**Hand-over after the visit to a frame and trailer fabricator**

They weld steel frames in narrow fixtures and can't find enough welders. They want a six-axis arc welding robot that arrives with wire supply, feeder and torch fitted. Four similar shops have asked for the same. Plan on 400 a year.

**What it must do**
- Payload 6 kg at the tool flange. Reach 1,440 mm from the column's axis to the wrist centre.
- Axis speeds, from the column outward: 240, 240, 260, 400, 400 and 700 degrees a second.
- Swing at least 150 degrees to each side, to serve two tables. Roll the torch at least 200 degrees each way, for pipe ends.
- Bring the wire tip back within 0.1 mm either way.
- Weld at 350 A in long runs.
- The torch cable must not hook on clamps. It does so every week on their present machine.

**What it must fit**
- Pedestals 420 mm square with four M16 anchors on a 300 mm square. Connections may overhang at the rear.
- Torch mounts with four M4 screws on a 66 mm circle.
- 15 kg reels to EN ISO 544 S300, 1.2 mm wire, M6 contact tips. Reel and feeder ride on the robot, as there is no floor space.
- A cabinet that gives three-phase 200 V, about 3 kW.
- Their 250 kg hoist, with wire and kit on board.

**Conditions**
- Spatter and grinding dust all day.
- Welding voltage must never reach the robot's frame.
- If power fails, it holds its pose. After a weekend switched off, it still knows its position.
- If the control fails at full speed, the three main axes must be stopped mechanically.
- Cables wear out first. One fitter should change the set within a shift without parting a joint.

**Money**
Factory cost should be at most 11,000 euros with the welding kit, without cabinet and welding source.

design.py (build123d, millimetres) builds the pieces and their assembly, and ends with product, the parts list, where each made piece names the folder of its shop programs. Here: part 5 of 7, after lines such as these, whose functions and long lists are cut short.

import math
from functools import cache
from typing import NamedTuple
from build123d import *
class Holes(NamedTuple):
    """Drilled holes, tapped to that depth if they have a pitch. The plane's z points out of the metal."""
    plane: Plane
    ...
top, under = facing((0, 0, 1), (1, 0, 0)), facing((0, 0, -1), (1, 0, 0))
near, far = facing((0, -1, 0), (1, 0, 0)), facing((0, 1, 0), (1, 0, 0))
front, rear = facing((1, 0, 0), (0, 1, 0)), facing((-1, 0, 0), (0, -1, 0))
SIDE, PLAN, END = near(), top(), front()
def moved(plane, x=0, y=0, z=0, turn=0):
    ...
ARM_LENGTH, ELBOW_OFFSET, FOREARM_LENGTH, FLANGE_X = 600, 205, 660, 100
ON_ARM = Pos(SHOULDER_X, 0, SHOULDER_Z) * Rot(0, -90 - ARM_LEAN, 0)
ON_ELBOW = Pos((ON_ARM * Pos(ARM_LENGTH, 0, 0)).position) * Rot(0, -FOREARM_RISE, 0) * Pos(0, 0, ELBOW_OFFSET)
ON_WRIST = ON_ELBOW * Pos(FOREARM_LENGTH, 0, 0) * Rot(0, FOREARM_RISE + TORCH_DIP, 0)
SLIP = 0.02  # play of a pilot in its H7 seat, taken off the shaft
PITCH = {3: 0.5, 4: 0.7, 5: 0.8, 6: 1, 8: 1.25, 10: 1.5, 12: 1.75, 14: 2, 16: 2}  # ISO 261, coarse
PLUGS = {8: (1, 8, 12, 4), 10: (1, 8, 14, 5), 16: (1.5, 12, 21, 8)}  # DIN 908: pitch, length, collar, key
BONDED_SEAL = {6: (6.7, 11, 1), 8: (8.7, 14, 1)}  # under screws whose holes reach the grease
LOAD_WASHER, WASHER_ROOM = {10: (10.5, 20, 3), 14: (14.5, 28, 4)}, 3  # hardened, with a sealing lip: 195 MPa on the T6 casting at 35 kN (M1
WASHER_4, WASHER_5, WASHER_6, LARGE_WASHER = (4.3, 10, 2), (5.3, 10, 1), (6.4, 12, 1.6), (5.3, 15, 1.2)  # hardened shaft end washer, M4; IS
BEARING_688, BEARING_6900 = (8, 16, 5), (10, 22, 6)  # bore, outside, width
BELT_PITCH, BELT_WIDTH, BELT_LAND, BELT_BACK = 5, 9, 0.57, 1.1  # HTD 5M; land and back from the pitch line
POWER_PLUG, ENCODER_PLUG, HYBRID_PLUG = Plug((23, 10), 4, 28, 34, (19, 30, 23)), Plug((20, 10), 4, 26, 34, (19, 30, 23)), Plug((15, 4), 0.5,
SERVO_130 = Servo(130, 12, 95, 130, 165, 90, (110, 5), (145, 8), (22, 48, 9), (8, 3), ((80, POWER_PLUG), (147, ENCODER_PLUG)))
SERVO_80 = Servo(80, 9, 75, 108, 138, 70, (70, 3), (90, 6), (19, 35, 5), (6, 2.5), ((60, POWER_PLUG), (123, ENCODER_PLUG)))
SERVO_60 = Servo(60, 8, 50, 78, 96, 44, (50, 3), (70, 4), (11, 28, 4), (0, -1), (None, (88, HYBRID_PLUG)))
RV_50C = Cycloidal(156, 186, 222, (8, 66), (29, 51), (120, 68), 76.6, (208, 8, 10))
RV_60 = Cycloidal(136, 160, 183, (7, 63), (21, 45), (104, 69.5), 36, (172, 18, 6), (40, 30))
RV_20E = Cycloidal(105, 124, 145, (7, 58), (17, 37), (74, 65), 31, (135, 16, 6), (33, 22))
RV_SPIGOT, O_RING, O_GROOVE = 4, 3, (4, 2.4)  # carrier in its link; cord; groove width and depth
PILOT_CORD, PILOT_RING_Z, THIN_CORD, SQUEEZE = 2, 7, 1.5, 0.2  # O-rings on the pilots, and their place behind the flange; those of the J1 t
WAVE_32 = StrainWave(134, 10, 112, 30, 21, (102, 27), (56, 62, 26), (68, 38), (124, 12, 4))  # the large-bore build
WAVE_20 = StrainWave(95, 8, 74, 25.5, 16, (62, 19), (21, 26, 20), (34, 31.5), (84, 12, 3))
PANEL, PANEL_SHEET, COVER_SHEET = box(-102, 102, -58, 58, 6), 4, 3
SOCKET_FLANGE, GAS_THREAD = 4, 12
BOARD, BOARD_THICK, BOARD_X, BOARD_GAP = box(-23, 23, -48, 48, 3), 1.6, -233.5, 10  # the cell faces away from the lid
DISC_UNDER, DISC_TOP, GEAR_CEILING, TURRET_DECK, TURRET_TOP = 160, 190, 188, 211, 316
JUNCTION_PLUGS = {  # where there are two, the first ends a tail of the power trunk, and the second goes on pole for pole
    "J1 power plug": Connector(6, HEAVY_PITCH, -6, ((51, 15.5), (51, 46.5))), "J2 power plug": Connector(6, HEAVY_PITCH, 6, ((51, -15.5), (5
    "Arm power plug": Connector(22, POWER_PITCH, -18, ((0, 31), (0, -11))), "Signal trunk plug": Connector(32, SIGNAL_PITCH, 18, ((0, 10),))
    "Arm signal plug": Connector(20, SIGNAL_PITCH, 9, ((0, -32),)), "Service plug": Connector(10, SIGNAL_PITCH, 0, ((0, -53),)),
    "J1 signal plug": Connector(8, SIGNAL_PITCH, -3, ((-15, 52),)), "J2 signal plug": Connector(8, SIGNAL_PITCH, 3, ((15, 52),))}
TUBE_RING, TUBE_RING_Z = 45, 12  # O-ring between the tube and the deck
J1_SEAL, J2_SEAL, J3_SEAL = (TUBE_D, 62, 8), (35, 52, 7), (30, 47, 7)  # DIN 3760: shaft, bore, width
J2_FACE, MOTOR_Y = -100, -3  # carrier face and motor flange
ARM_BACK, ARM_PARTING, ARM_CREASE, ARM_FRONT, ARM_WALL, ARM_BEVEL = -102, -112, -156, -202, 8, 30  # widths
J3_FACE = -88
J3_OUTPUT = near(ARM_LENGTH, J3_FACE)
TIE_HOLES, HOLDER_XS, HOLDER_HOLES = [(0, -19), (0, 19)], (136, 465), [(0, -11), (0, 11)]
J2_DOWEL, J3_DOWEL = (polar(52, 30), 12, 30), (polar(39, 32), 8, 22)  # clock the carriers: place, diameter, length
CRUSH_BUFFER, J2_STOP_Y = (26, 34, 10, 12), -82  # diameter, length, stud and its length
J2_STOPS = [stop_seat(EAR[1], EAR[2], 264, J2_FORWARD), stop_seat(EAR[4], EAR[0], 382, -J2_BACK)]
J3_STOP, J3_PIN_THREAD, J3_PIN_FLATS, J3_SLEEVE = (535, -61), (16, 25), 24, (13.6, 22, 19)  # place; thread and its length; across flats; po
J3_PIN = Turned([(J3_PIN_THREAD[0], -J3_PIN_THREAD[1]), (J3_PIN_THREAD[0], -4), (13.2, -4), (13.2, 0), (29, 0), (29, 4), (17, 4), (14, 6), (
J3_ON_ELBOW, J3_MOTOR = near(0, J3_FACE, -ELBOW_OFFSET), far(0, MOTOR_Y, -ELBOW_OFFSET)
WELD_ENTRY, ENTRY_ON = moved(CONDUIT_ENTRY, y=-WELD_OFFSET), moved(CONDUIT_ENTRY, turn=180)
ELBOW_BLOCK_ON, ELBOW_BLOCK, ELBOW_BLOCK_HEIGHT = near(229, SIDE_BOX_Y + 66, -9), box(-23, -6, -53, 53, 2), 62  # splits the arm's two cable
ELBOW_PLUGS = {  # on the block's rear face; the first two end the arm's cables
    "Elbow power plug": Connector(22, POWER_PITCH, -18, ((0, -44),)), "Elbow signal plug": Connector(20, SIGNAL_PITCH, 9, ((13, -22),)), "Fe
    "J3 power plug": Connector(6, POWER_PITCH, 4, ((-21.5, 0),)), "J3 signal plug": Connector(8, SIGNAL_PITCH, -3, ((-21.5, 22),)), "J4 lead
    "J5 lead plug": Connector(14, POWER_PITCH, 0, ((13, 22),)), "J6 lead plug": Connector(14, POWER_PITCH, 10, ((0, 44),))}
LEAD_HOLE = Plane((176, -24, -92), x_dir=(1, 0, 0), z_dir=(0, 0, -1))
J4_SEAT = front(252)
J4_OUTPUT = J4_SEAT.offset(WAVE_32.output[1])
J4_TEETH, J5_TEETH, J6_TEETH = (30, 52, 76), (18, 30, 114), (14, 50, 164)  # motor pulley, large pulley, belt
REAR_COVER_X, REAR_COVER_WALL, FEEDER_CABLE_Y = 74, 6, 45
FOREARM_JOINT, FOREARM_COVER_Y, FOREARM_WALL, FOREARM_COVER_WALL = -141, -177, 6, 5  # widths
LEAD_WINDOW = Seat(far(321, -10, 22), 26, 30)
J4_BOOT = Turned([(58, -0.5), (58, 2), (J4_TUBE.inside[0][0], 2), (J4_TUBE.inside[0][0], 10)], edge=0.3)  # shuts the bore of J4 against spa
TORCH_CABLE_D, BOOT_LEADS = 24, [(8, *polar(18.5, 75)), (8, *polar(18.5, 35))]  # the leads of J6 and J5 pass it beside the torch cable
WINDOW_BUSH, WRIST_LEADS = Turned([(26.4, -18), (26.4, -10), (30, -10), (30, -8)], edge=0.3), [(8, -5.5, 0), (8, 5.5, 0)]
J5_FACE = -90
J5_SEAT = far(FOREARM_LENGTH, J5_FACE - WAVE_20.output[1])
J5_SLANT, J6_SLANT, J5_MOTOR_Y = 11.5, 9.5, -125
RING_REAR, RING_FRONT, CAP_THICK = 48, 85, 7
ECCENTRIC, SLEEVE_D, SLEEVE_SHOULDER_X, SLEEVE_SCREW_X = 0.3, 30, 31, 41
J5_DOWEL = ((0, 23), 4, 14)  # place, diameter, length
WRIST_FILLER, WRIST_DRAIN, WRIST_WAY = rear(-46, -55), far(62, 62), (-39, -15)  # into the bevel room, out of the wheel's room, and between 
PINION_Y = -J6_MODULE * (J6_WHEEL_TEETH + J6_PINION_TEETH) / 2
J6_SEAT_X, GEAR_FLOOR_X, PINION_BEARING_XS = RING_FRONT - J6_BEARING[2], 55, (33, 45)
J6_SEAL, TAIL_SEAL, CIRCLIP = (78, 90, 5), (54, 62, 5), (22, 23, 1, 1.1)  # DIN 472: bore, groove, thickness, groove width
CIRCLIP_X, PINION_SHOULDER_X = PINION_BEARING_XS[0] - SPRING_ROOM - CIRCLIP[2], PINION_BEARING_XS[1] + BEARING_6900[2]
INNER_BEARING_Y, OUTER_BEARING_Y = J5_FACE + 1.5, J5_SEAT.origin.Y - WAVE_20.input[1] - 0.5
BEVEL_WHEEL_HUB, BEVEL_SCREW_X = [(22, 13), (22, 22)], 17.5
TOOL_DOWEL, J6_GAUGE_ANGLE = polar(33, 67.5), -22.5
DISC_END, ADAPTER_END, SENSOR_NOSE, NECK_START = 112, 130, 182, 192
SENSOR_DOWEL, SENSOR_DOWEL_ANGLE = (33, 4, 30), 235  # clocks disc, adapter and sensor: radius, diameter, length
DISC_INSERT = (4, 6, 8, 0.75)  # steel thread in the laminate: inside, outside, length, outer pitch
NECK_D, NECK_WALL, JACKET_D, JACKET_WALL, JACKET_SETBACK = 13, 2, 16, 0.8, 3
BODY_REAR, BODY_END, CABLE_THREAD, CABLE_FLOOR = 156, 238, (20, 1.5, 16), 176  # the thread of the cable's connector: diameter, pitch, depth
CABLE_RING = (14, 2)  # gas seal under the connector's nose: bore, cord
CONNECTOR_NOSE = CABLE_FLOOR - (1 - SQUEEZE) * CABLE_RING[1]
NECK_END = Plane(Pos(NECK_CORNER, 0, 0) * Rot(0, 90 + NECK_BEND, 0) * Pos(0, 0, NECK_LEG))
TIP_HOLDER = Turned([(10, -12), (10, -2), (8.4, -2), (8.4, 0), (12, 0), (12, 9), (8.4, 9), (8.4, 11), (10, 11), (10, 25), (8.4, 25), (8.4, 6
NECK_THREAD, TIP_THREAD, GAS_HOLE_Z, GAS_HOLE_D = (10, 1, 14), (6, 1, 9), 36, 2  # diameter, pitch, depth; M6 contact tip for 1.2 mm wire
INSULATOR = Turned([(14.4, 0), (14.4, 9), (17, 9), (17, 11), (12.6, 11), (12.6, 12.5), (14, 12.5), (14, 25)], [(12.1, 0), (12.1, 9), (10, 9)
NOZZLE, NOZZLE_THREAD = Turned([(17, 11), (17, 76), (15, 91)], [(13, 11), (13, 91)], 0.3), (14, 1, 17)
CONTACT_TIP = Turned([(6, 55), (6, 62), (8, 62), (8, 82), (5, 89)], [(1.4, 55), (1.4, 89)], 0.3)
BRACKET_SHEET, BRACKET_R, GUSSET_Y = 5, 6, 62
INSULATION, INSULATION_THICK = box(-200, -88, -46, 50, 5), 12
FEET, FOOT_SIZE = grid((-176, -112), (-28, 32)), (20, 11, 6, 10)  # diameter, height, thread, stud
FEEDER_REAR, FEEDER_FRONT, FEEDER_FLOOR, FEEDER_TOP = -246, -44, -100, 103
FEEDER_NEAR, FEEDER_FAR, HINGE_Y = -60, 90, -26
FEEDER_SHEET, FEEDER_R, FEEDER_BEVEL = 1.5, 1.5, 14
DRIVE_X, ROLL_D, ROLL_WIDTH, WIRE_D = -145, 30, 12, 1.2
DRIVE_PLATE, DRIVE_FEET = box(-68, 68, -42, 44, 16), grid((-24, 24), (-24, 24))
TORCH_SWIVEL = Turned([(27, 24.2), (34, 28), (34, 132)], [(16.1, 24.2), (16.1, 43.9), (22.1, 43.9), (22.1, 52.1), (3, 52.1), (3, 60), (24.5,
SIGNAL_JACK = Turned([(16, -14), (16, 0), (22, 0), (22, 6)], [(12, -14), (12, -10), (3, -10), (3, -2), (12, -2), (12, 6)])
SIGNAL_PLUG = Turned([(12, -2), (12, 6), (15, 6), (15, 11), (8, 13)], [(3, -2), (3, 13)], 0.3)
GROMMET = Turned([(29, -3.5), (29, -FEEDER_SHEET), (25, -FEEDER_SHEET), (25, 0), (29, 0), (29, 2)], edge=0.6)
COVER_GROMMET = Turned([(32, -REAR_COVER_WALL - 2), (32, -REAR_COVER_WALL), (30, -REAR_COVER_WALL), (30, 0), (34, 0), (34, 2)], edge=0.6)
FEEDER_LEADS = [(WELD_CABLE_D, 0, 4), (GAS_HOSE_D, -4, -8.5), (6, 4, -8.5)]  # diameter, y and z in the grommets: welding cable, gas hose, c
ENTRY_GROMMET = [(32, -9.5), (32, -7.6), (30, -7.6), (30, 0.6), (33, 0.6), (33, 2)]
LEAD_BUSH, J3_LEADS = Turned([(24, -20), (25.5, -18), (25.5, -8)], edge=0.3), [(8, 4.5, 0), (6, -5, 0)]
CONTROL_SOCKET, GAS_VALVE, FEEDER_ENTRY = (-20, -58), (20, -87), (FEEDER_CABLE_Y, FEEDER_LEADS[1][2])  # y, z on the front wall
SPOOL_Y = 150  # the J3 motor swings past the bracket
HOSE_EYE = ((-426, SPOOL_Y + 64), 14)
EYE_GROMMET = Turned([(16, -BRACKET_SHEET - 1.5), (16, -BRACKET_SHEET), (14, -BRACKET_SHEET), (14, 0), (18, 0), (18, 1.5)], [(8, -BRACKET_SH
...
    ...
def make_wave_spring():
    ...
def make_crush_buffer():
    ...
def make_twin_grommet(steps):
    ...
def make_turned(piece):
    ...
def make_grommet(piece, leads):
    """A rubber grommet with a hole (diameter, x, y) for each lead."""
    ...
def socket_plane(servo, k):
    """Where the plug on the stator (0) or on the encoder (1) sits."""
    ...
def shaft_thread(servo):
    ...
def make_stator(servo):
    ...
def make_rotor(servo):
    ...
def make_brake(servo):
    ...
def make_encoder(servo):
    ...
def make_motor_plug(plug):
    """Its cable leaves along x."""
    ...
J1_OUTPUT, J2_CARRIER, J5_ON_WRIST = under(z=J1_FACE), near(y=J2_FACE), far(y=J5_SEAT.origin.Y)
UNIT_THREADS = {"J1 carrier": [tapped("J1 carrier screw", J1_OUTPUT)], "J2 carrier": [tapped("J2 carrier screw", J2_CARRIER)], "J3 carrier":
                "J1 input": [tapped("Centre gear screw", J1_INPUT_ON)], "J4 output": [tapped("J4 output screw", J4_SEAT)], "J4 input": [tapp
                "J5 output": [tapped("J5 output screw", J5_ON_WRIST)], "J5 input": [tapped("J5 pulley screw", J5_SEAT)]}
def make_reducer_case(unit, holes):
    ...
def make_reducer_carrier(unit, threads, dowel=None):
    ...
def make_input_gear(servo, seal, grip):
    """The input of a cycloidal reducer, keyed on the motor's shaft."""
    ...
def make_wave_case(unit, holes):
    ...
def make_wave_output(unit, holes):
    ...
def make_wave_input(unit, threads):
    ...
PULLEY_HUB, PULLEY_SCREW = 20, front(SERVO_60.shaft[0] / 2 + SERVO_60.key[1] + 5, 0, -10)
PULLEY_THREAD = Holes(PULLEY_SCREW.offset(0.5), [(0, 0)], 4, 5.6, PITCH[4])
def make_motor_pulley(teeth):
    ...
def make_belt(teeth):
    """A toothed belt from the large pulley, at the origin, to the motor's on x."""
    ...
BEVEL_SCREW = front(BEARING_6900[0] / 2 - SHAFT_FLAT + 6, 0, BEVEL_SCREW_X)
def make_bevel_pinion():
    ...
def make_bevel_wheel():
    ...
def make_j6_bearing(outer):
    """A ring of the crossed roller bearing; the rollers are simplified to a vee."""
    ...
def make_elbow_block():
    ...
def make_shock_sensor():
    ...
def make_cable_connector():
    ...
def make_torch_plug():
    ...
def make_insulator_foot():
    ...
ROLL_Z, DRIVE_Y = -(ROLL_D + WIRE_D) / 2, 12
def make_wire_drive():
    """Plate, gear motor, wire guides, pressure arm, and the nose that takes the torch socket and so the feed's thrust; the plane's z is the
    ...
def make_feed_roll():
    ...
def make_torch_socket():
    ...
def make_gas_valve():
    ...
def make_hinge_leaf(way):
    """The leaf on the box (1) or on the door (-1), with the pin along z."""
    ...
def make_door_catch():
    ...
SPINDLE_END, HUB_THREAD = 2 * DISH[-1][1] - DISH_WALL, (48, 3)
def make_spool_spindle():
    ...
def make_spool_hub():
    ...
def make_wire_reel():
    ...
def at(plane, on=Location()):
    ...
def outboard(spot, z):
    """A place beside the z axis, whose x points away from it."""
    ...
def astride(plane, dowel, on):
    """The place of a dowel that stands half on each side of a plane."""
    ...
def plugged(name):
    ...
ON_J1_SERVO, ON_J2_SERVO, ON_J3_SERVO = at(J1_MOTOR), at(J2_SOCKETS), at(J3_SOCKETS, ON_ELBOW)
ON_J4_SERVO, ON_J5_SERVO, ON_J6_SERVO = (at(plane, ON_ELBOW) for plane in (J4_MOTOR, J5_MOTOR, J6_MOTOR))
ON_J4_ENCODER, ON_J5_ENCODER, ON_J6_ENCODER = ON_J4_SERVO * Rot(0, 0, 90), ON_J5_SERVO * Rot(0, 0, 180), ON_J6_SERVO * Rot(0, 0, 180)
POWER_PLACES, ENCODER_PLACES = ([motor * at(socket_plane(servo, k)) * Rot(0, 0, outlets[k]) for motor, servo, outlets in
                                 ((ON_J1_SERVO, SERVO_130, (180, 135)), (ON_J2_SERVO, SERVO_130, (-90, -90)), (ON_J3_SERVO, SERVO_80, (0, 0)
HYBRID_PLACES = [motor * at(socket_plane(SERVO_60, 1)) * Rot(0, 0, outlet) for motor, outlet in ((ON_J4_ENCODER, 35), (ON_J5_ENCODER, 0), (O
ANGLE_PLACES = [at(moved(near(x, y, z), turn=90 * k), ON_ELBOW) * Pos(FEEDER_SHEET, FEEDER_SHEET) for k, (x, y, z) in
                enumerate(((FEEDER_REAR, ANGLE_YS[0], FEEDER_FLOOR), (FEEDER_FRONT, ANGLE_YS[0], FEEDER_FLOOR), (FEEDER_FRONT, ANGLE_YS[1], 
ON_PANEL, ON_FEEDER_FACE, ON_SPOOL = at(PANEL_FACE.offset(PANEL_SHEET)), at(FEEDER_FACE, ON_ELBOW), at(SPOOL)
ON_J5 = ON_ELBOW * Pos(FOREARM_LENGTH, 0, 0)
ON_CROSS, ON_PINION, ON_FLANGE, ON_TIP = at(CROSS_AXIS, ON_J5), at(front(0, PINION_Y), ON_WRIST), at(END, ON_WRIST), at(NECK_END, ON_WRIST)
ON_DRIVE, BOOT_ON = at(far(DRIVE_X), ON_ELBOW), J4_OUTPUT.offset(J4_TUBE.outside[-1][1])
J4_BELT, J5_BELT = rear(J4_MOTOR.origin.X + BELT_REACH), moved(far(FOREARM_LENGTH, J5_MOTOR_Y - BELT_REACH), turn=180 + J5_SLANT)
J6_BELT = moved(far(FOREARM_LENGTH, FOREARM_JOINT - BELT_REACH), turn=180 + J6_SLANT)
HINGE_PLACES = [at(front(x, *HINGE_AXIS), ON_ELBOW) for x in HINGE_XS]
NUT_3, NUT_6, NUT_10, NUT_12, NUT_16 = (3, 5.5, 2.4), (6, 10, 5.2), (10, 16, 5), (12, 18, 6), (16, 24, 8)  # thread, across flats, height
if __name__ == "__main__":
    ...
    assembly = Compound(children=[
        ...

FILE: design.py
        *[place * make_screw_plug(10) for place in (at(J1_PLUG), at(SIDE_COVER_THREADS[0].plane, at(SIDE_COVER_ON)))],  # Turret plug
        at(EAR_PLUG_FACE) * make_screw_plug(16),  # Ear plug-1
        at(J2_PLUG) * make_screw_plug(8),  # J2 drain plug-1
        Location() * make_spool_bracket(),  # Spool bracket-1
        at(front(GUSSET_X, SPOOL_Y - BRACKET_SHEET, TURRET_TOP + BRACKET_SHEET)) * make_spool_gusset(),  # Spool gusset-1
        Pos(*HOSE_EYE[0], SPOOL_TOP + BRACKET_R + BRACKET_SHEET) * make_turned(EYE_GROMMET),  # Eye grommet-1
        *[place * make_spool_cover() for place in (ON_SPOOL, ON_SPOOL * Pos(0, 0, 2 * DISH[-1][1]) * Rot(0, 180, 0))],  # Spool cover
        ON_SPOOL * make_spool_spindle(),  # Spool spindle-1
        ON_SPOOL * make_spool_hub(),  # Spool hub-1
        ON_SPOOL * make_wire_reel(),  # Wire reel-1
        ON_SPOOL * Pos(0, 0, REEL[4] + REEL[1]) * make_nut(HUB_THREAD[0], 70, 10),  # Spool nut-1
        ON_ARM * make_lower_arm(),  # Lower arm-1
        at(far(y=J2_FACE - O_GROOVE[1] / 2), ON_ARM) * make_o_ring(J2_RING),  # J2 O-ring-1
        at(far(ARM_LENGTH, J3_FACE - O_GROOVE[1] / 2), ON_ARM) * make_o_ring(J3_RING),  # J3 O-ring-1
        *[at(plane, ON_ARM) * make_screw_plug(8) for plane in (J2_FILL, J3_FILL)],  # Grease plug
        *[at(moved(near(x, ARM_FRONT + ARM_WALL), turn=turn), ON_ARM) * make_conduit_holder() for x in HOLDER_XS for turn in (0, 180)],  # Conduit holder
        *[at(SCREWS["Holder bolt"].plane, ON_ARM) * Pos(*spot, -NUT_3[2]) * make_nut(*NUT_3) for spot in SCREWS["Holder bolt"].spots],  # Holder nut
        astride(far(y=J2_FACE), J2_DOWEL, ON_ARM) * make_dowel(*J2_DOWEL[1:]),  # J2 dowel-1
        astride(far(ARM_LENGTH, J3_FACE), J3_DOWEL, ON_ARM) * make_dowel(*J3_DOWEL[1:]),  # J3 dowel-1
        *[at(seat, ON_ARM) * make_crush_buffer() for seat in J2_STOPS],  # J2 buffer
        at(J3_PIN_FACE, ON_ARM) * make_j3_stop_pin(),  # J3 stop pin-1
        at(J3_PIN_FACE.offset(J3_PIN.outside[-1][1] - J3_SLEEVE[2] - 1), ON_ARM) * make_ring(*J3_SLEEVE),  # J3 buffer-1
        at(J3_OUTPUT, ON_ARM) * make_reducer_carrier(RV_20E, UNIT_THREADS["J3 carrier"], J3_DOWEL),  # J3 carrier-1
        ON_ELBOW * make_elbow_housing(),  # Elbow housing-1
        at(J3_ON_ELBOW, ON_ELBOW) * make_reducer_case(RV_20E, passed("J3 case screw", J3_ON_ELBOW)),  # J3 case-1
        at(J3_ON_ELBOW, ON_ELBOW) * on_pilot(RV_20E) * make_o_ring(RV_20E.pilot_d - 2 * PILOT_CORD, PILOT_CORD),  # J3 pilot ring-1
        ON_J3_SERVO * make_input_gear(SERVO_80, J3_SEAL, clamped("J3 input screw")),  # J3 input-1
        ON_J3_SERVO * Pos(0, 0, -4) * Rot(180, 0, 0) * make_shaft_seal(J3_SEAL),  # J3 seal-1
        ON_J3_SERVO * make_stator(SERVO_80),  # J3 stator-1
        ON_J3_SERVO * make_brake(SERVO_80),  # J3 brake-1
        ON_J3_SERVO * make_encoder(SERVO_80),  # J3 encoder-1
        ON_J3_SERVO * make_rotor(SERVO_80),  # J3 rotor-1
        POWER_PLACES[2] * make_motor_plug(POWER_PLUG),  # J3 motor plug-1
        *[place * make_motor_plug(HYBRID_PLUG) for place in HYBRID_PLACES],  # Wrist motor plug
        at(J3_PLUG, ON_ELBOW) * make_screw_plug(8),  # J3 drain plug-1
        at(J4_SEAT, ON_ELBOW) * make_wave_case(WAVE_32, passed("J4 case screw", J4_SEAT)),  # J4 case-1
        at(J4_SEAT, ON_ELBOW) * make_wave_output(WAVE_32, UNIT_THREADS["J4 output"]),  # J4 output-1
        at(J4_SEAT, ON_ELBOW) * make_wave_input(WAVE_32, UNIT_THREADS["J4 input"]),  # J4 input-1
        at(J4_INPUT, ON_ELBOW) * make_j4_pulley(),  # J4 pulley-1
        at(J4_BELT, ON_ELBOW) * make_belt(J4_TEETH),  # J4 belt-1
        at(POST_FACE, ON_ELBOW) * make_j4_motor_plate(),  # J4 motor plate-1
        ON_J4_SERVO * make_stator(SERVO_60),  # J4 stator-1
        ON_J4_SERVO * make_brake(SERVO_60),  # J4 brake-1
        ON_J4_ENCODER * make_encoder(SERVO_60),  # J4 encoder-1
        ON_J4_SERVO * make_rotor(SERVO_60),  # J4 rotor-1
        ON_J4_SERVO * make_motor_pulley(J4_TEETH[0]),  # J4 motor pulley-1
        at(PULLEY_SCREW, ON_J4_SERVO) * make_set_screw(4, 5),  # J4 set screw-1
        at(ELBOW_COVER_ON, ON_ELBOW) * make_elbow_side_cover(),  # Elbow side cover-1
        ON_ELBOW * make_elbow_rear_cover(),  # Elbow rear cover-1
        at(rear(REAR_COVER_X, FEEDER_CABLE_Y), ON_ELBOW) * make_grommet(COVER_GROMMET, [(d, -y, z) for d, y, z in FEEDER_LEADS]),  # Cover grommet-1
        at(ENTRY_ON, ON_ELBOW) * make_twin_grommet(ENTRY_GROMMET),  # Entry grommet-1
        at(ELBOW_BLOCK_ON, ON_ELBOW) * make_elbow_block(),  # Elbow block-1
        *plugged("Elbow power plug"),  # Elbow power plug
        *plugged("Elbow signal plug"),  # Elbow signal plug
        *plugged("Feeder plug"),  # Feeder plug
        *plugged("J3 power plug"),  # J3 power plug
        *plugged("J3 signal plug"),  # J3 signal plug
        *plugged("J4 lead plug"),  # J4 lead plug
        *plugged("J5 lead plug"),  # J5 lead plug
        *plugged("J6 lead plug"),  # J6 lead plug
        at(rear(REAR_COVER_X), ON_ELBOW) * make_cable_collar(),  # Cable collar-1
        at(LEAD_HOLE, ON_ELBOW) * make_grommet(LEAD_BUSH, J3_LEADS),  # Lead bush-1
        ON_ELBOW * make_feeder_bracket(),  # Feeder bracket-1
        at(INSULATION_ON, ON_ELBOW) * make_insulating_plate(),  # Insulating plate-1
        *[ON_ELBOW * Pos(*spot, SHELF_TOP + INSULATION_THICK) * make_insulator_foot() for spot in FEET],  # Insulator foot
        *[ON_ELBOW * Pos(*spot, FEEDER_FLOOR + FEEDER_SHEET + COVER_SHEET) * make_nut(*NUT_6) for spot in FEET],  # Foot nut
        ON_ELBOW * make_feeder_box(),  # Feeder box-1
        *[place * make_corner_angle() for place in ANGLE_PLACES],  # Corner angle
        at(top(z=FEEDER_FLOOR + FEEDER_SHEET), ON_ELBOW) * make_floor_plate(),  # Floor plate-1
        ON_ELBOW * make_feeder_door(),  # Feeder door-1
        *[place * make_hinge_leaf(1) for place in HINGE_PLACES],  # Box leaf
        *[place * make_hinge_leaf(-1) for place in HINGE_PLACES],  # Door leaf
        at(SCREWS["Catch screw"].plane, ON_ELBOW) * make_door_catch(),  # Door catch-1
        ON_DRIVE * make_wire_drive(),  # Wire drive-1
        ON_DRIVE * Pos(0, -ROLL_Z) * make_feed_roll(),  # Feed roll-1
        at(FEEDER_BACK, ON_ELBOW) * make_inlet_guide(),  # Inlet guide-1
        at(front(FEEDER_REAR + FEEDER_SHEET), ON_ELBOW) * make_nut(*NUT_10),  # Guide nut-1
        ON_FEEDER_FACE * make_torch_socket(),  # Torch socket-1
        ON_FEEDER_FACE * make_torch_plug(),  # Torch plug-1
        ON_FEEDER_FACE * make_turned(TORCH_SWIVEL),  # Torch swivel-1
        ON_FEEDER_FACE * Pos(*CONTROL_SOCKET) * make_turned(SIGNAL_JACK),  # Control socket-1
        ON_FEEDER_FACE * Pos(*CONTROL_SOCKET) * make_turned(SIGNAL_PLUG),  # Control plug-1
        ON_FEEDER_FACE * Pos(*CONTROL_SOCKET, -FEEDER_SHEET - NUT_16[2]) * make_nut(*NUT_16),  # Socket nut-1
        ON_FEEDER_FACE * Pos(*GAS_VALVE) * make_gas_valve(),  # Gas valve-1
        ON_FEEDER_FACE * Pos(*GAS_VALVE) * make_nut(*NUT_12),  # Valve nut-1
        ON_FEEDER_FACE * Pos(*FEEDER_ENTRY) * make_grommet(GROMMET, [(d, y, 0) for d, y, _ in FEEDER_LEADS[1:]]),  # Grommet-1
        at(J4_OUTPUT, ON_ELBOW) * make_j4_tube(),  # J4 guard tube-1
        at(BOOT_ON, ON_ELBOW) * make_grommet(J4_BOOT, [(TORCH_CABLE_D, 0, 0), *BOOT_LEADS]),  # J4 boot-1
        ON_ELBOW * make_forearm(),  # Forearm-1
        ON_ELBOW * make_forearm_cover(),  # Forearm cover-1
        at(near(y=FOREARM_JOINT), ON_ELBOW) * make_forearm_gasket(),  # Forearm gasket-1
        at(LEAD_WINDOW.plane, ON_ELBOW) * make_grommet(WINDOW_BUSH, WRIST_LEADS),  # Window bush-1
        *[at(plane, ON_ELBOW) * make_wrist_motor_plate() for plane in (J5_PLATE, J6_PLATE)],  # Wrist motor plate
        ON_J5_SERVO * make_stator(SERVO_60),  # J5 stator-1
        ON_J5_SERVO * make_brake(SERVO_60),  # J5 brake-1
        ON_J5_ENCODER * make_encoder(SERVO_60),  # J5 encoder-1
        ON_J5_SERVO * make_rotor(SERVO_60),  # J5 rotor-1
        ON_J5_SERVO * make_motor_pulley(J5_TEETH[0]),  # J5 motor pulley-1
        at(PULLEY_SCREW, ON_J5_SERVO) * make_set_screw(4, 5),  # J5 set screw-1
        at(J5_BELT, ON_ELBOW) * make_belt(J5_TEETH),  # J5 belt-1
        at(J5_INPUT, ON_ELBOW) * make_j5_pulley(),  # J5 pulley-1
        at(J5_SEAT, ON_ELBOW) * make_wave_input(WAVE_20, UNIT_THREADS["J5 input"]),  # J5 input-1
        at(J5_SEAT, ON_ELBOW) * make_wave_case(WAVE_20, passed("J5 case screw", J5_SEAT)),  # J5 case-1
        at(J5_ON_WRIST, ON_WRIST) * make_wave_output(WAVE_20, [*UNIT_THREADS["J5 output"], dowel_hole(top(z=WAVE_20.output[1]), mirrored(J5_DOWEL), SLIP)]),  # J5 output-1
        ON_J6_SERVO * make_stator(SERVO_60),  # J6 stator-1
        ON_J6_SERVO * make_brake(SERVO_60),  # J6 brake-1
        ON_J6_ENCODER * make_encoder(SERVO_60),  # J6 encoder-1
        ON_J6_SERVO * make_rotor(SERVO_60),  # J6 rotor-1
        ON_J6_SERVO * make_motor_pulley(J6_TEETH[0]),  # J6 motor pulley-1
        at(PULLEY_SCREW, ON_J6_SERVO) * make_set_screw(4, 5),  # J6 set screw-1
        at(J6_BELT, ON_ELBOW) * make_belt(J6_TEETH),  # J6 belt-1
        at(J6_PULLEY_ON, ON_J5) * make_j6_pulley(),  # J6 pulley-1
        ON_CROSS * make_cross_shaft(),  # Cross shaft-1
        *[ON_CROSS * Pos(0, 0, y) * make_ball_ring(BEARING_688, False) for y in (INNER_BEARING_Y, OUTER_BEARING_Y - BEARING_688[2])],  # Cross inner ring

        *[ON_CROSS * Pos(0, 0, y) * make_ball_ring(BEARING_688, True) for y in (INNER_BEARING_Y, OUTER_BEARING_Y - BEARING_688[2])],  # Cross outer ring
        at(moved(near(y=PINION_Y), turn=-J6_SLANT), ON_J5) * make_bevel_pinion(),  # Bevel pinion-1
        ON_WRIST * make_wrist_body(),  # Wrist body-1
        astride(near(y=J5_FACE), J5_DOWEL, ON_WRIST) * make_dowel(*J5_DOWEL[1:]),  # J5 dowel-1
        *[at(plane, ON_WRIST) * make_screw_plug(8) for plane in (WRIST_FILLER, WRIST_DRAIN)],  # Wrist plug
        at(WRIST_COVER_ON, ON_WRIST) * make_wrist_cover(),  # Wrist cover-1
        ON_PINION * make_bevel_wheel(),  # Bevel wheel-1
        at(BEVEL_SCREW, ON_PINION) * make_set_screw(4, 6),  # Bevel set screw-1
        ON_PINION * make_pinion_shaft(),  # Pinion shaft-1
        ON_PINION * Pos(0, 0, BEVEL_WHEEL_HUB[-1][1]) * make_mesh_spacer(),  # Mesh spacer-1
        *[ON_PINION * Pos(0, 0, x) * make_ball_ring(BEARING_6900, False) for x in PINION_BEARING_XS],  # Pinion inner ring
        *[ON_PINION * Pos(0, 0, x) * make_ball_ring(BEARING_6900, True) for x in PINION_BEARING_XS],  # Pinion outer ring
        ON_PINION * Pos(0, 0, CIRCLIP_X + CIRCLIP[2]) * make_wave_spring(),  # Wave spring-1
        ON_PINION * Pos(0, 0, PINION_BEARING_XS[0] + BEARING_6900[2]) * make_inner_spacer(),  # Inner spacer-1
        ON_PINION * Pos(0, ECCENTRIC) * make_pinion_sleeve(),  # Pinion sleeve-1
        at(SLEEVE_SCREW, ON_WRIST) * make_set_screw(5, 8),  # Sleeve set screw-1
        ON_PINION * Pos(0, 0, CIRCLIP_X) * make_circlip(),  # Circlip-1
        ON_FLANGE * Pos(0, 0, GEAR_FLOOR_X - TAIL_SEAL[2]) * make_shaft_seal(TAIL_SEAL),  # Tail seal-1
        ON_FLANGE * make_j6_wheel(),  # J6 wheel-1
        ON_FLANGE * make_j6_tube(),  # J6 guard tube-1
        ON_FLANGE * Pos(0, 0, J6_SEAT_X) * make_j6_bearing(True),  # J6 outer ring-1
        ON_FLANGE * Pos(0, 0, J6_SEAT_X) * make_j6_bearing(False),  # J6 inner ring-1
        at(CAP_ON, ON_WRIST) * make_nose_cap(),  # Nose cap-1
        at(rear(RING_FRONT + CAP_THICK), ON_WRIST) * make_shaft_seal(J6_SEAL),  # J6 seal-1
        ON_FLANGE * make_tool_flange(),  # Tool flange-1
        ON_FLANGE * Pos(*TOOL_DOWEL, FLANGE_X - 5) * make_ring(0, 4, 10),  # Tool dowel-1
        ON_FLANGE * make_torch_disc(),  # Torch disc-1
        ON_FLANGE * make_torch_adapter(),  # Torch adapter-1
        *[ON_FLANGE * Pos(*spot, DISC_END - DISC_INSERT[2]) * make_ring(*DISC_INSERT[:3]) for spot in SCREWS["Sensor screw"].spots],  # Disc insert
        ON_FLANGE * outboard(SENSOR_SPOT, DISC_END - DOWEL_REACH) * make_dowel(*SENSOR_DOWEL[1:], DOWEL_REACH),  # Sensor dowel-1
        at(ADAPTER_SCREW, ON_FLANGE) * make_set_screw(5, 5),  # Adapter set screw-1
        ON_FLANGE * make_shock_sensor(),  # Shock sensor-1
        ON_FLANGE * make_torch_body(),  # Torch body-1
        ON_FLANGE * make_cable_connector(),  # Cable connector-1
        ON_FLANGE * Pos(0, 0, (CONNECTOR_NOSE + CABLE_FLOOR) / 2) * make_o_ring(*CABLE_RING),  # Connector ring-1
        at(NECK_GROOVE.plane.offset(-NECK_GROOVE.depth / 2), ON_FLANGE) * make_o_ring(NECK_D, THIN_CORD),  # Neck ring-1
        ON_FLANGE * make_torch_sleeve(),  # Torch sleeve-1
        ON_FLANGE * make_torch_nut(),  # Torch nut-1
        at(NECK_SCREW, ON_FLANGE) * make_set_screw(4, 8),  # Neck screw-1
        ON_WRIST * make_torch_neck(),  # Torch neck-1
        ON_WRIST * make_neck_insulation(),  # Neck insulation-1
        ON_WRIST * make_neck_jacket(),  # Neck jacket-1
        ON_TIP * make_tip_holder(),  # Tip holder-1
        ON_TIP * make_turned(CONTACT_TIP),  # Contact tip-1
        ON_TIP * make_turned(INSULATOR),  # Nozzle insulator-1
        ON_TIP * make_gas_nozzle(),  # Gas nozzle-1
        *[place * screw_of("J1 carrier screw") for place in heads("J1 carrier screw")],  # J1 carrier screw
        *[place * screw_of("J1 tube screw") for place in heads("J1 tube screw")],  # J1 tube screw
        *[place * screw_of("Bottom screw") for place in heads("Bottom screw")],  # Bottom screw
        *[place * screw_of("Panel screw") for place in heads("Panel screw")],  # Panel screw
        *[place * screw_of("Socket screw") for place in heads("Socket screw")],  # Socket screw
        *[place * screw_of("Earth screw") for place in heads("Earth screw")],  # Earth screw
        *[place * screw_of("Base earth screw") for place in heads("Base earth screw")],  # Base earth screw
        *[place * screw_of("Lid screw") for place in heads("Lid screw")],  # Lid screw
        *[place * screw_of("Board screw") for place in heads("Board screw")],  # Board screw
        *[place * screw_of("Spacer screw") for place in heads("Spacer screw")],  # Spacer screw
        *[place * screw_of("Stop screw") for place in heads("Stop screw")],  # Stop screw
        *[place * screw_of("Stop pin screw") for place in heads("Stop pin screw")],  # Stop pin screw
        *[place * screw_of("Centre gear screw") for place in heads("Centre gear screw")],  # Centre gear screw
        *[place * screw_of("J1 case screw") for place in heads("J1 case screw")],  # J1 case screw
        *[place * screw_of("J1 motor screw") for place in heads("J1 motor screw")],  # J1 motor screw
        *[place * screw_of("Pinion screw") for place in heads("Pinion screw")],  # Pinion screw
        *[place * screw_of("J2 case screw") for place in heads("J2 case screw")],  # J2 case screw
        *[place * screw_of("J2 motor screw") for place in heads("J2 motor screw")],  # J2 motor screw
        *[place * screw_of("J2 input screw") for place in heads("J2 input screw")],  # J2 input screw
        *[place * screw_of("Junction screw") for place in heads("Junction screw")],  # Junction screw
        *[place * screw_of("Turret earth screw") for place in heads("Turret earth screw")],  # Turret earth screw
        *[place * screw_of("Base clamp screw") for place in heads("Base clamp screw")],  # Base clamp screw
        *[place * screw_of("Turret clamp screw") for place in heads("Turret clamp screw")],  # Turret clamp screw
        *[place * screw_of("Frame screw") for place in heads("Frame screw")],  # Frame screw
        *[place * screw_of("Top cover screw") for place in heads("Top cover screw")],  # Top cover screw
        *[place * screw_of("Side cover screw") for place in heads("Side cover screw")],  # Side cover screw
        *[place * screw_of("Socket plate screw") for place in heads("Socket plate screw")],  # Socket plate screw
        *[place * screw_of("Insert screw") for place in heads("Insert screw")],  # Insert screw
        *[place * screw_of("Conduit plate screw") for place in heads("Conduit plate screw")],  # Conduit plate screw
        *[place * screw_of("Spool bracket screw") for place in heads("Spool bracket screw")],  # Spool bracket screw
        *[place * screw_of("Hub screw") for place in heads("Hub screw")],  # Hub screw
        *[place * screw_of("Spool cover screw") for place in heads("Spool cover screw")],  # Spool cover screw
        *[place * screw_of("J2 carrier screw") for place in heads("J2 carrier screw", ON_ARM)],  # J2 carrier screw
        *[place * screw_of("J3 carrier screw") for place in heads("J3 carrier screw", ON_ARM)],  # J3 carrier screw
        *[place * screw_of("Holder screw") for place in heads("Holder screw", ON_ARM)],  # Holder screw
        *[place * screw_of("Holder bolt") for place in heads("Holder bolt", ON_ARM)],  # Holder bolt
        *[place * screw_of("J3 case screw") for place in heads("J3 case screw", ON_ELBOW)],  # J3 case screw
        *[place * screw_of("J3 motor screw") for place in heads("J3 motor screw", ON_ELBOW)],  # J3 motor screw
        *[place * screw_of("J3 input screw") for place in heads("J3 input screw", ON_ELBOW)],  # J3 input screw
        *[place * screw_of("J4 case screw") for place in heads("J4 case screw", ON_ELBOW)],  # J4 case screw
        *[place * screw_of("J4 pulley screw") for place in heads("J4 pulley screw", ON_ELBOW)],  # J4 pulley screw
        *[place * screw_of("J4 plate screw") for place in heads("J4 plate screw", ON_ELBOW)],  # J4 plate screw
        *[place * screw_of("J4 motor screw") for place in heads("J4 motor screw", ON_ELBOW)],  # J4 motor screw
        *[place * screw_of("Elbow cover screw") for place in heads("Elbow cover screw", ON_ELBOW)],  # Elbow cover screw
        *[place * screw_of("Rear cover screw") for place in heads("Rear cover screw", ON_ELBOW)],  # Rear cover screw
        *[place * screw_of("Collar screw") for place in heads("Collar screw", ON_ELBOW)],  # Collar screw
        *[place * screw_of("Elbow block screw") for place in heads("Elbow block screw", ON_ELBOW)],  # Elbow block screw
        *[place * screw_of("Shelf screw") for place in heads("Shelf screw", ON_ELBOW)],  # Shelf screw
        *[place * screw_of("Stay screw") for place in heads("Stay screw", ON_ELBOW)],  # Stay screw
        *[place * screw_of("Insulation screw") for place in heads("Insulation screw", ON_ELBOW)],  # Insulation screw
        *[place * screw_of("Drive screw") for place in heads("Drive screw", ON_ELBOW)],  # Drive screw
        *[place * screw_of("Catch screw") for place in heads("Catch screw", ON_ELBOW)],  # Catch screw
        *[place * screw_of("J4 output screw") for place in heads("J4 output screw", ON_ELBOW)],  # J4 output screw
        *[place * screw_of("J5 case screw") for place in heads("J5 case screw", ON_ELBOW)],  # J5 case screw
        *[place * screw_of("J5 plate screw") for place in heads("J5 plate screw", ON_ELBOW)],  # J5 plate screw
        *[place * screw_of("J6 plate screw") for place in heads("J6 plate screw", ON_ELBOW)],  # J6 plate screw
        *[place * screw_of("J5 motor screw") for place in heads("J5 motor screw", ON_ELBOW)],  # J5 motor screw
        *[place * screw_of("J6 motor screw") for place in heads("J6 motor screw", ON_ELBOW)],  # J6 motor screw
        *[place * screw_of("J5 pulley screw") for place in heads("J5 pulley screw", ON_ELBOW)],  # J5 pulley screw
        *[place * screw_of("Forearm cover screw") for place in heads("Forearm cover screw", ON_ELBOW)],  # Forearm cover screw
        *[place * screw_of("J5 output screw") for place in heads("J5 output screw", ON_WRIST)],  # J5 output screw
        *[place * screw_of("Wrist cover screw") for place in heads("Wrist cover screw", ON_WRIST)],  # Wrist cover screw
        *[place * screw_of("J6 bearing screw") for place in heads("J6 bearing screw", ON_WRIST)],  # J6 bearing screw
        *[place * screw_of("Bevel screw") for place in heads("Bevel screw", ON_J5)],  # Bevel screw
        *[place * screw_of("J6 pulley screw") for place in heads("J6 pulley screw", ON_J5)],  # J6 pulley screw
        *[place * screw_of("J6 wheel screw") for place in heads("J6 wheel screw", ON_WRIST)],  # J6 wheel screw
        *[place * screw_of("Flange screw") for place in heads("Flange screw", ON_WRIST)],  # Flange screw
        *[place * screw_of("Disc screw") for place in heads("Disc screw", ON_WRIST)],  # Disc screw
        *[place * screw_of("Sensor screw") for place in heads("Sensor screw", ON_WRIST)],  # Sensor screw
        *[place * screw_of("Neck clamp screw") for place in heads("Neck clamp screw", ON_WRIST)],  # Neck clamp screw
        *[place * make_ring(*SCREWS["J2 input screw"].washer) for place in under_heads("J2 input screw")],  # J2 input washer
        *[place * make_ring(*SCREWS["Turret earth screw"].washer) for place in under_heads("Turret earth screw")],  # Turret earth washer
        *[place * make_ring(*WASHER_6) for place in under_heads("Base clamp screw")],  # Base clamp washer
        *[place * make_ring(*WASHER_6) for place in under_heads("Turret clamp screw")],  # Turret clamp washer
        *[place * make_ring(*SCREWS["J2 carrier screw"].washer) for place in under_heads("J2 carrier screw", ON_ARM)],  # J2 carrier washer
        *[place * make_ring(*SCREWS["J3 carrier screw"].washer) for place in under_heads("J3 carrier screw", ON_ARM)],  # J3 carrier washer
        *[place * make_ring(*SCREWS["J3 input screw"].washer) for place in under_heads("J3 input screw", ON_ELBOW)],  # J3 input washer
        *[place * make_ring(*SCREWS["Insulation screw"].washer) for place in under_heads("Insulation screw", ON_ELBOW)],  # Insulation washer
        *[place * make_ring(*SCREWS["Bevel screw"].washer) for place in under_heads("Bevel screw", ON_J5)],  # Bevel washer
        *[place * make_ring(*SCREWS["J6 pulley screw"].washer) for place in under_heads("J6 pulley screw", ON_J5)],  # J6 pulley washer
    ])

    # ------------------------------------------------------------ Pieces

    ORANGE, GREY, STEEL, BLACK = "#ff9434 paint", "#414141 paint", "steel", "blackened steel"
    MILD, GEAR_STEEL, TOUGH_STEEL, CAST_ALLOY, ALLOY, BRASS = "mild steel S235", "case-hardening steel 16MnCr5", "alloy steel 42CrMo4", "aluminium A356", "aluminium 6061-T6", "brass C360"

    def threads(*sets):
        return [{"male": False, "d": holes.d, "pitch": holes.pitch, "from": list(holes.plane.from_local_coords((*spot, 0))), "to": list(holes.plane.from_local_coords((*spot, -holes.depth)))}
                for holes in sets for spot in holes.spots]

    def thread(male, d, pitch, start, end, plane=Plane.XY):
        return {"male": male, "d": d, "pitch": pitch, "from": list(plane.from_local_coords((0, 0, start))), "to": list(plane.from_local_coords((0, 0, end)))}

    def unit(name, material, finish, grams, *listed, **words):
        return {"bought": name, "material": material, "finish": finish, "grams": grams, **({"threads": list(listed)} if listed else {}), **words}

    def servo_parts(axis, servo, name, grams):
        stub = [[thread(True, one[1].thread[0], 1, 0, one[1].thread[1], socket_plane(servo, k))] if one else [] for k, one in enumerate(servo.sockets)]
        return {f"{axis} stator": unit(name, "aluminium", "#2b2b2b paint", round(0.55 * grams), *stub[0]), f"{axis} brake": unit(name, STEEL, "#2b2b2b paint", round(0.2 * grams)),
                f"{axis} encoder": unit(name, "aluminium", "#2b2b2b paint", round(0.04 * grams), *stub[1]),
                f"{axis} rotor": unit(name, STEEL, STEEL, round(0.21 * grams), *(threads(shaft_thread(servo)) if servo.key[0] else []))}

    def reducer_parts(axis, name, **grams):
        return {f"{axis} {part}": unit(name, STEEL, STEEL, mass, *threads(*UNIT_THREADS.get(f"{axis} {part}", []))) for part, mass in grams.items()}

    def seal(size):
        return unit("rotary shaft seal {} x {} x {}, type A, nbr".format(*size), "rubber NBR", "black rubber", 15)

    def plug(size):
        pitch, length, _, key = PLUGS[size]
        return unit(f"screw plug DIN908 M{size}x{pitch}, steel, hexagon socket {key}", STEEL, BLACK, round(size ** 2.3 / 24), thread(True, size, pitch, 0, -length))

    def motor_plug(size, rating, grams):
        return unit(f"angled motor plug M{size.thread[0]}, keyed, {rating}", "zinc", "nickel", grams, thread(False, size.thread[0], 1, 0, size.thread[1]))

    made = {
        "Base": ("ductile iron", GREY), "Bottom plate": (MILD, GREY), "Connector panel": (MILD, GREY), "Battery lid": (MILD, GREY), "Battery board": ("FR4", "green"), "Stop block": ("structural steel S355", BLACK),
        "J1 guard tube": ("steel C45", STEEL), "Centre gear": (GEAR_STEEL, STEEL), "J1 pinion": (GEAR_STEEL, STEEL), "Turret": ("ductile iron", ORANGE), "Top cover": (MILD, ORANGE), "Side cover": (MILD, ORANGE),
        "Socket plate": (MILD, ORANGE), "Conduit plate": (MILD, "#606870 paint"), "Rating plate": ("aluminium 5052-H32", "aluminium"), "Spool bracket": (MILD, GREY), "Spool cover": ("ABS", "#dcdcdc plastic"),
        "Lower arm": (CAST_ALLOY, ORANGE), "Conduit holder": ("acetal (POM)", "black plastic"), "Elbow housing": (CAST_ALLOY, ORANGE), "Elbow side cover": (ALLOY, ORANGE), "Elbow rear cover": (CAST_ALLOY, ORANGE),
        "J4 pulley": (ALLOY, "aluminium"), "J4 motor plate": (MILD, "zinc steel"), "J4 guard tube": ("acetal (POM)", "white plastic"), "Feeder bracket": (MILD, GREY),
        "Insulating plate": ("phenolic laminate", "#414141 plastic"), "Feeder box": ("steel DC01", GREY), "Feeder door": ("steel DC01", GREY), "Inlet guide": ("acetal (POM)", "#303030 plastic"),
        "Forearm": (CAST_ALLOY, ORANGE), "Forearm cover": (CAST_ALLOY, ORANGE), "Wrist motor plate": (MILD, "zinc steel"), "J5 pulley": (ALLOY, "aluminium"), "J6 pulley": ("aluminium 7075-T6", "aluminium"),
        "Cross shaft": (TOUGH_STEEL, STEEL), "Wrist body": (CAST_ALLOY, ORANGE), "Wrist cover": ("aluminium 5052-H32", ORANGE), "Pinion shaft": (GEAR_STEEL, STEEL),
        "Mesh spacer": ("steel C45", STEEL), "J6 wheel": (TOUGH_STEEL, STEEL), "J6 guard tube": ("acetal (POM)", "black plastic"), "Nose cap": (ALLOY, ORANGE), "Tool flange": ("steel C45", BLACK),
        "Torch disc": ("phenolic laminate", "#303030 plastic"), "Torch adapter": (ALLOY, "aluminium"), "Torch body": (BRASS, "brass"), "Torch sleeve": ("phenolic laminate", "#303030 plastic"),
        "Torch nut": (ALLOY, "#303030 anodised aluminium"), "Torch neck": ("copper", "copper"), "Tip holder": (BRASS, "brass"), "Gas nozzle": (BRASS, "brass"),
        "Neck jacket": (MILD, BLACK), "Pinion sleeve": ("steel C45", STEEL), "Inner spacer": ("steel C45", STEEL), "Corner angle": ("steel DC01", GREY), "Floor plate": (MILD, GREY),
        "Cable collar": ("acetal (POM)", "black plastic"), "Forearm gasket": ("foam", "black rubber"), "J1 liner": ("acetal (POM)", "white plastic"), "Trunk saddle": ("acetal (POM)", "black plastic"),
        "Trunk cap": ("acetal (POM)", "black plastic"), "Spool gusset": (MILD, GREY), "J3 stop pin": ("structural steel S355", BLACK)}
    pieces = {name: {"folder": name.lower().replace(" ", "_"), "material": material, "finish": finish} for name, (material, finish) in made.items()}
    pieces["Torch neck"]["threads"] = [thread(False, *NECK_THREAD[:2], 0, -NECK_THREAD[2], NECK_END)]
    pieces["Tip holder"]["threads"] = [*(thread(True, *NECK_THREAD[:2], *(z for _, z in TIP_HOLDER.outside[k:k + 2])) for k in (0, 8)), *threads(TIP_HOLDER_HOLES[0])]
    pieces["J3 stop pin"]["threads"] = [thread(True, J3_PIN_THREAD[0], PITCH[J3_PIN_THREAD[0]], *(z for _, z in J3_PIN.outside[:2]))]
    pieces["Gas nozzle"]["threads"] = [thread(False, *NOZZLE_THREAD[:2], 0, NOZZLE_THREAD[2], top(z=NOZZLE.outside[0][1]))]
    pieces |= {name: {"bought": f"{s.head} M{s.size}x{s.length}", "finish": ORANGE if name in ("J2 carrier screw", "J3 carrier screw") else "zinc steel" if name == "Hub screw" else BLACK} for name, s in SCREWS.items()}
    WASHERS = {name.replace("screw", "washer"): s for name, s in SCREWS.items() if any(s.washer)}
    for name, s in WASHERS.items():
        kind = "bonded seal M{}, {} x {} x {}, nitrile" if s.washer in BONDED_SEAL.values() else "hardened washer M{}, {} x {} x {}" if s.washer == WASHER_4 else "washer M{}, {} x {} x {}"
        kind = "hardened steel washer M{}, {} x {} x {}, with sealing lip" if s.washer in LOAD_WASHER.values() else kind
        pieces[name] = unit(kind.format(s.size, *s.washer), STEEL, "zinc steel", round(0.006 * (s.washer[1] ** 2 - s.washer[0] ** 2) * s.washer[2], 1))
    for axis in ("J1", "J2"):
        pieces |= servo_parts(axis, SERVO_130, "AC servo motor 130, 200 V, 2 kW, 6.4 N m, with shaft seal, thermal protector, 24 V brake and absolute encoder", 7400)
    pieces |= servo_parts("J3", SERVO_80, "AC servo motor 80, 200 V, 750 W, 2.4 N m, with thermal protector, 24 V brake and absolute encoder", 3000)
    for axis, teeth in (("J4", J4_TEETH), ("J5", J5_TEETH), ("J6", J6_TEETH)):
        pieces |= servo_parts(axis, SERVO_60, "AC servo motor 60, 200 V, 200 W, 0.64 N m, with thermal protector, 24 V brake and absolute encoder", 1200)
        pieces |= {f"{axis} motor pulley": unit(f"flanged pulley HTD 5M, {teeth[0]} teeth, D bore 11", "aluminium", "aluminium", 2 * teeth[0] - 8, *threads(PULLEY_THREAD)),
                   f"{axis} set screw": {"bought": "ISO4026 M4x5"}, f"{axis} belt": unit(f"toothed belt HTD {teeth[2] * BELT_PITCH}-5M-{BELT_WIDTH}", "rubber", "black rubber", teeth[2] // 6, flexible=True)}
    pieces |= reducer_parts("J1", "hollow cycloidal reducer 50C, 32.54 to 1, 490 N m", case=6400, carrier=7000, input=1200)
    pieces |= reducer_parts("J2", "cycloidal reducer size 60, 183 x 69.5, 121 to 1, 600 N m", case=3600, carrier=5000, input=300)
    pieces |= reducer_parts("J3", "cycloidal reducer 20E, 105 to 1, 167 N m", case=1950, carrier=2550, input=200)
    pieces |= reducer_parts("J4", "large-bore strain wave reducer 32, 50 to 1, 53 N m, bore 56", case=1700, output=800, input=350)
    pieces |= reducer_parts("J5", "hollow strain wave reducer 20, 50 to 1, 25 N m, bore 21", case=900, output=300, input=120)
    junction = "harness junction block with its 11 latched plugs, keyed by circuit: 24 poles of 40 A and 44 of 13 A at 250 V, 78 of 5 A at 50 V, and an earth tail"
    elbow_block = "harness junction block with its 8 latched plugs, keyed by circuit: 70 poles of 13 A at 250 V, 34 of 5 A at 50 V"
    torch_swivel = "torch cable plug M20x1.5 with swivel and kink guard, for 350 A and gas"
    cross_bearing, pinion_bearing = "sealed ball bearing 688-2RS, 8 x 16 x 5, clearance MC6", "deep groove ball bearing 6900, 10 x 22 x 6"
    hinge = unit("weld-on flap hinge 32 x 32", STEEL, GREY, 14)
    spool_hub = "wire spool hub for D300 reels, with friction brake"
    wire_drive = "wire feed gear motor 24 V 60 W, with insulated roll block, sprung pressure arm and rolls 30 for 1.2 mm wire"
    centre_bearing = "thin-section ball bearing 6816 C3, 80 x 100 x 10"
    j6_bearing = "bolted crossed roller bearing 55 x 120 x 15"
    pieces |= {
        "Harness socket": unit("rectangular panel socket, keyed, 250 V, 6 poles of 40 A, 24 of 16 A and earth", "PA6", "black plastic", 140),
        "Signal socket": unit("rectangular panel socket, keyed, 50 V, 32 poles of 5 A", "PA6", "black plastic", 90), "Welding socket": unit("welding current socket 50-70, 400 A", "brass", "black plastic", 150),
        "Gas inlet": unit("bulkhead gas fitting M12x1", "brass", "brass", 22, thread(True, GAS_THREAD, 1, 0, -8)),
        "Standoff": unit("brass spacer 10 long, tapped M3 through", "brass", "brass", 2, thread(False, 3, PITCH[3], 0, BOARD_GAP)),
        **{f"J{k + 1} O-ring": {"bought": f"ORING {bore}x{O_RING}"} for k, bore in enumerate((J1_RING, J2_RING, J3_RING))},
        **{f"J{k + 1} pilot ring": {"bought": f"ORING {reducer.pilot_d - 2 * PILOT_CORD}x{PILOT_CORD}"} for k, reducer in enumerate((RV_50C, RV_60, RV_20E))},
        "J1 motor ring": {"bought": f"ORING {SERVO_130.pilot[0]}x{PILOT_CORD}"}, "Connector ring": {"bought": "ORING {}x{}".format(*CABLE_RING)},
        "Tube ring": {"bought": f"ORING {TUBE_RING}x{THIN_CORD}"}, "Neck ring": {"bought": f"ORING {NECK_D}x{THIN_CORD}"},
        "J1 seal": seal(J1_SEAL), "J2 seal": seal(J2_SEAL), "J3 seal": seal(J3_SEAL), "J6 seal": seal(J6_SEAL), "Tail seal": seal(TAIL_SEAL),
        "Buffer": unit("polyurethane buffer cap 26 x 15.5, for an M14 cap head", "TPU", "black rubber", 4), "J3 buffer": unit("polyurethane buffer sleeve 14 x 22 x 19", "TPU", "black rubber", 5),
        "J2 buffer": unit("one-shot crush buffer 26 x 34 with striking head and M10 stud, 45 kN over 13 mm, 580 J", STEEL, BLACK, 79, thread(True, CRUSH_BUFFER[2], PITCH[CRUSH_BUFFER[2]], 0, -CRUSH_BUFFER[3])),
        "End washer": unit("heavy washer 8.4 x 28 x 4, hardened", STEEL, BLACK, 17),
        "Centre inner ring": unit(centre_bearing, STEEL, STEEL, 60), "Centre outer ring": unit(centre_bearing, STEEL, STEEL, 95),
        "Junction block": unit(junction, "PA6", "grey plastic", 260), "Elbow block": unit(elbow_block, "PA6", "grey plastic", 120),
        **{name: unit(block, "PA6", "black plastic", round(one.poles * one.pitch / 5)) for block, plugs in ((junction, JUNCTION_PLUGS), (elbow_block, ELBOW_PLUGS)) for name, one in plugs.items()},
        **dict.fromkeys(("Turret motor plug", "J3 motor plug"), motor_plug(POWER_PLUG, "250 V 35 A", 85)), "Encoder plug": motor_plug(ENCODER_PLUG, "7 poles, 50 V", 70),
        "Wrist motor plug": motor_plug(HYBRID_PLUG, "hybrid, 250 V 7 A and signal", 20), "Entry frame": unit("split cable entry frame 92 x 60, IP54, with gasket and four slit strain relief inserts", "PA6", "black plastic", 90),
        "Service socket": unit("service socket, 10 poles, 24 V", "PA6", "black plastic", 45, *threads(Holes(PLAN, SCREWS["Insert screw"].spots, 3, 8, PITCH[3]))),
        "Turret plug": plug(10), "Lid plug": plug(10), "Ear plug": plug(16), "J1 drain plug": plug(16), "Wrist plug": plug(8), "J2 drain plug": plug(8), "J3 drain plug": plug(8), "Grease plug": plug(8),
        "Spool spindle": unit(spool_hub, STEEL, "zinc steel", 700, *threads(Holes(under(z=DISH_WALL), SCREWS["Hub screw"].spots, 5, 8.5, PITCH[5]), Holes(top(z=SPINDLE_END), [(0, 0)], 5, 14, PITCH[5]))),
        "Spool hub": unit(spool_hub, "PA6", "black plastic", 250, thread(True, *HUB_THREAD, REEL[4] + REEL[1] - 5, SPINDLE_END - 1)),
        "Spool nut": unit("spool retaining nut M{}x{}".format(*HUB_THREAD), "PA6", "black plastic", 30, thread(False, *HUB_THREAD, 0, 10)), "Wire reel": unit("reel D300 of 1.2 mm welding wire, 15 kg", STEEL, "copper", 15700, prop=True),
        "Insulator foot": unit("insulating pillar 20 x 11 with two studs M6", "bakelite", "#414141 plastic", 12, thread(True, 6, 1, 0, -FOOT_SIZE[3]), thread(True, 6, 1, FOOT_SIZE[1], FOOT_SIZE[1] + FOOT_SIZE[3])),
        "Foot nut": {"bought": "ISO4032 M6"}, "Earth nut": {"bought": "ISO4032 M6"}, "Holder nut": {"bought": "ISO4032 M3"}, "Guide nut": {"bought": "ISO4035 M10x1"}, "Valve nut": {"bought": "ISO4035 M12x1", "finish": BLACK}, "Socket nut": {"bought": "ISO4035 M16x1.5"},
        "Box leaf": hinge, "Door leaf": hinge, "Door catch": unit("magnetic door catch 30 x 14, 40 N", STEEL, "zinc steel", 25, *threads(Holes(PLAN, SCREWS["Catch screw"].spots, 3, 9, PITCH[3]))),
        "Wire drive": unit(wire_drive, "aluminium", "aluminium", 1500, *threads(Holes(top(z=FEEDER_FAR - FEEDER_SHEET), DRIVE_FEET, 6, 14, PITCH[6])),
                           thread(False, 16, 1.5, 0, -16, front(FEEDER_FRONT - FEEDER_SHEET - DRIVE_X))), "Feed roll": unit(wire_drive, STEEL, STEEL, 100),
        "Torch socket": unit("torch cable socket in an insulating body, 350 A, with a terminal for 70 mm2", "brass", "#303030 plastic", 180, thread(True, 16, 1.5, 0, -16), thread(False, 20, 1.5, 2, 17)),
        "Torch plug": unit(torch_swivel, "brass", "#303030 plastic", 90, thread(True, 20, 1.5, 2, 17)), "Torch swivel": unit(torch_swivel, "PA6", "#303030 plastic", 150),
        "Control socket": unit("panel socket M12, keyed, 4 poles, 24 V, mounting thread M16", "zinc", BLACK, 20, thread(True, 16, 1.5, 0, -14), thread(False, 12, 1, -2, 6)),
        "Control plug": unit("cable plug M12, keyed, 4 poles, 24 V", "zinc", BLACK, 8, thread(True, 12, 1, -2, 6)),
        "Gas valve": unit("solenoid gas valve 24 V 6 W, normally shut, two hose ports, mounting stud M12x1", "brass", BLACK, 160, thread(True, GAS_THREAD, 1, 0, 26)), 
        "Grommet": unit("strain relief grommet, 25 hole, for two leads", "rubber", "black rubber", 3), "Cover grommet": unit("strain relief grommet, 30 hole, for three leads", "rubber", "black rubber", 5),
        "Plate grommet": unit("split two-way conduit grommet, bores 26, 4 wall", "rubber", "black rubber", 6), "Entry grommet": unit("split two-way conduit grommet, bores 26, 8 wall", "rubber", "black rubber", 9),
        "J4 boot": unit("slit grommet, 50 hole, flame retardant, for three leads", "rubber CR", "black rubber", 20),
        "Wave spring": unit("wave spring washer for a 22 bearing, free height 2.8, 60 N at 1.6", "spring steel", BLACK, 0.3, flexible=True),
        "Window bush": unit("slit strain relief grommet, 26 hole, for two leads", "rubber", "black rubber", 5),
        "Eye grommet": unit("grommet, 8 bore, 14 hole, 5 wall", "rubber", "black rubber", 1), "Lead bush": unit("slit strain relief grommet, 24 hole, for two leads", "rubber", "black rubber", 6),
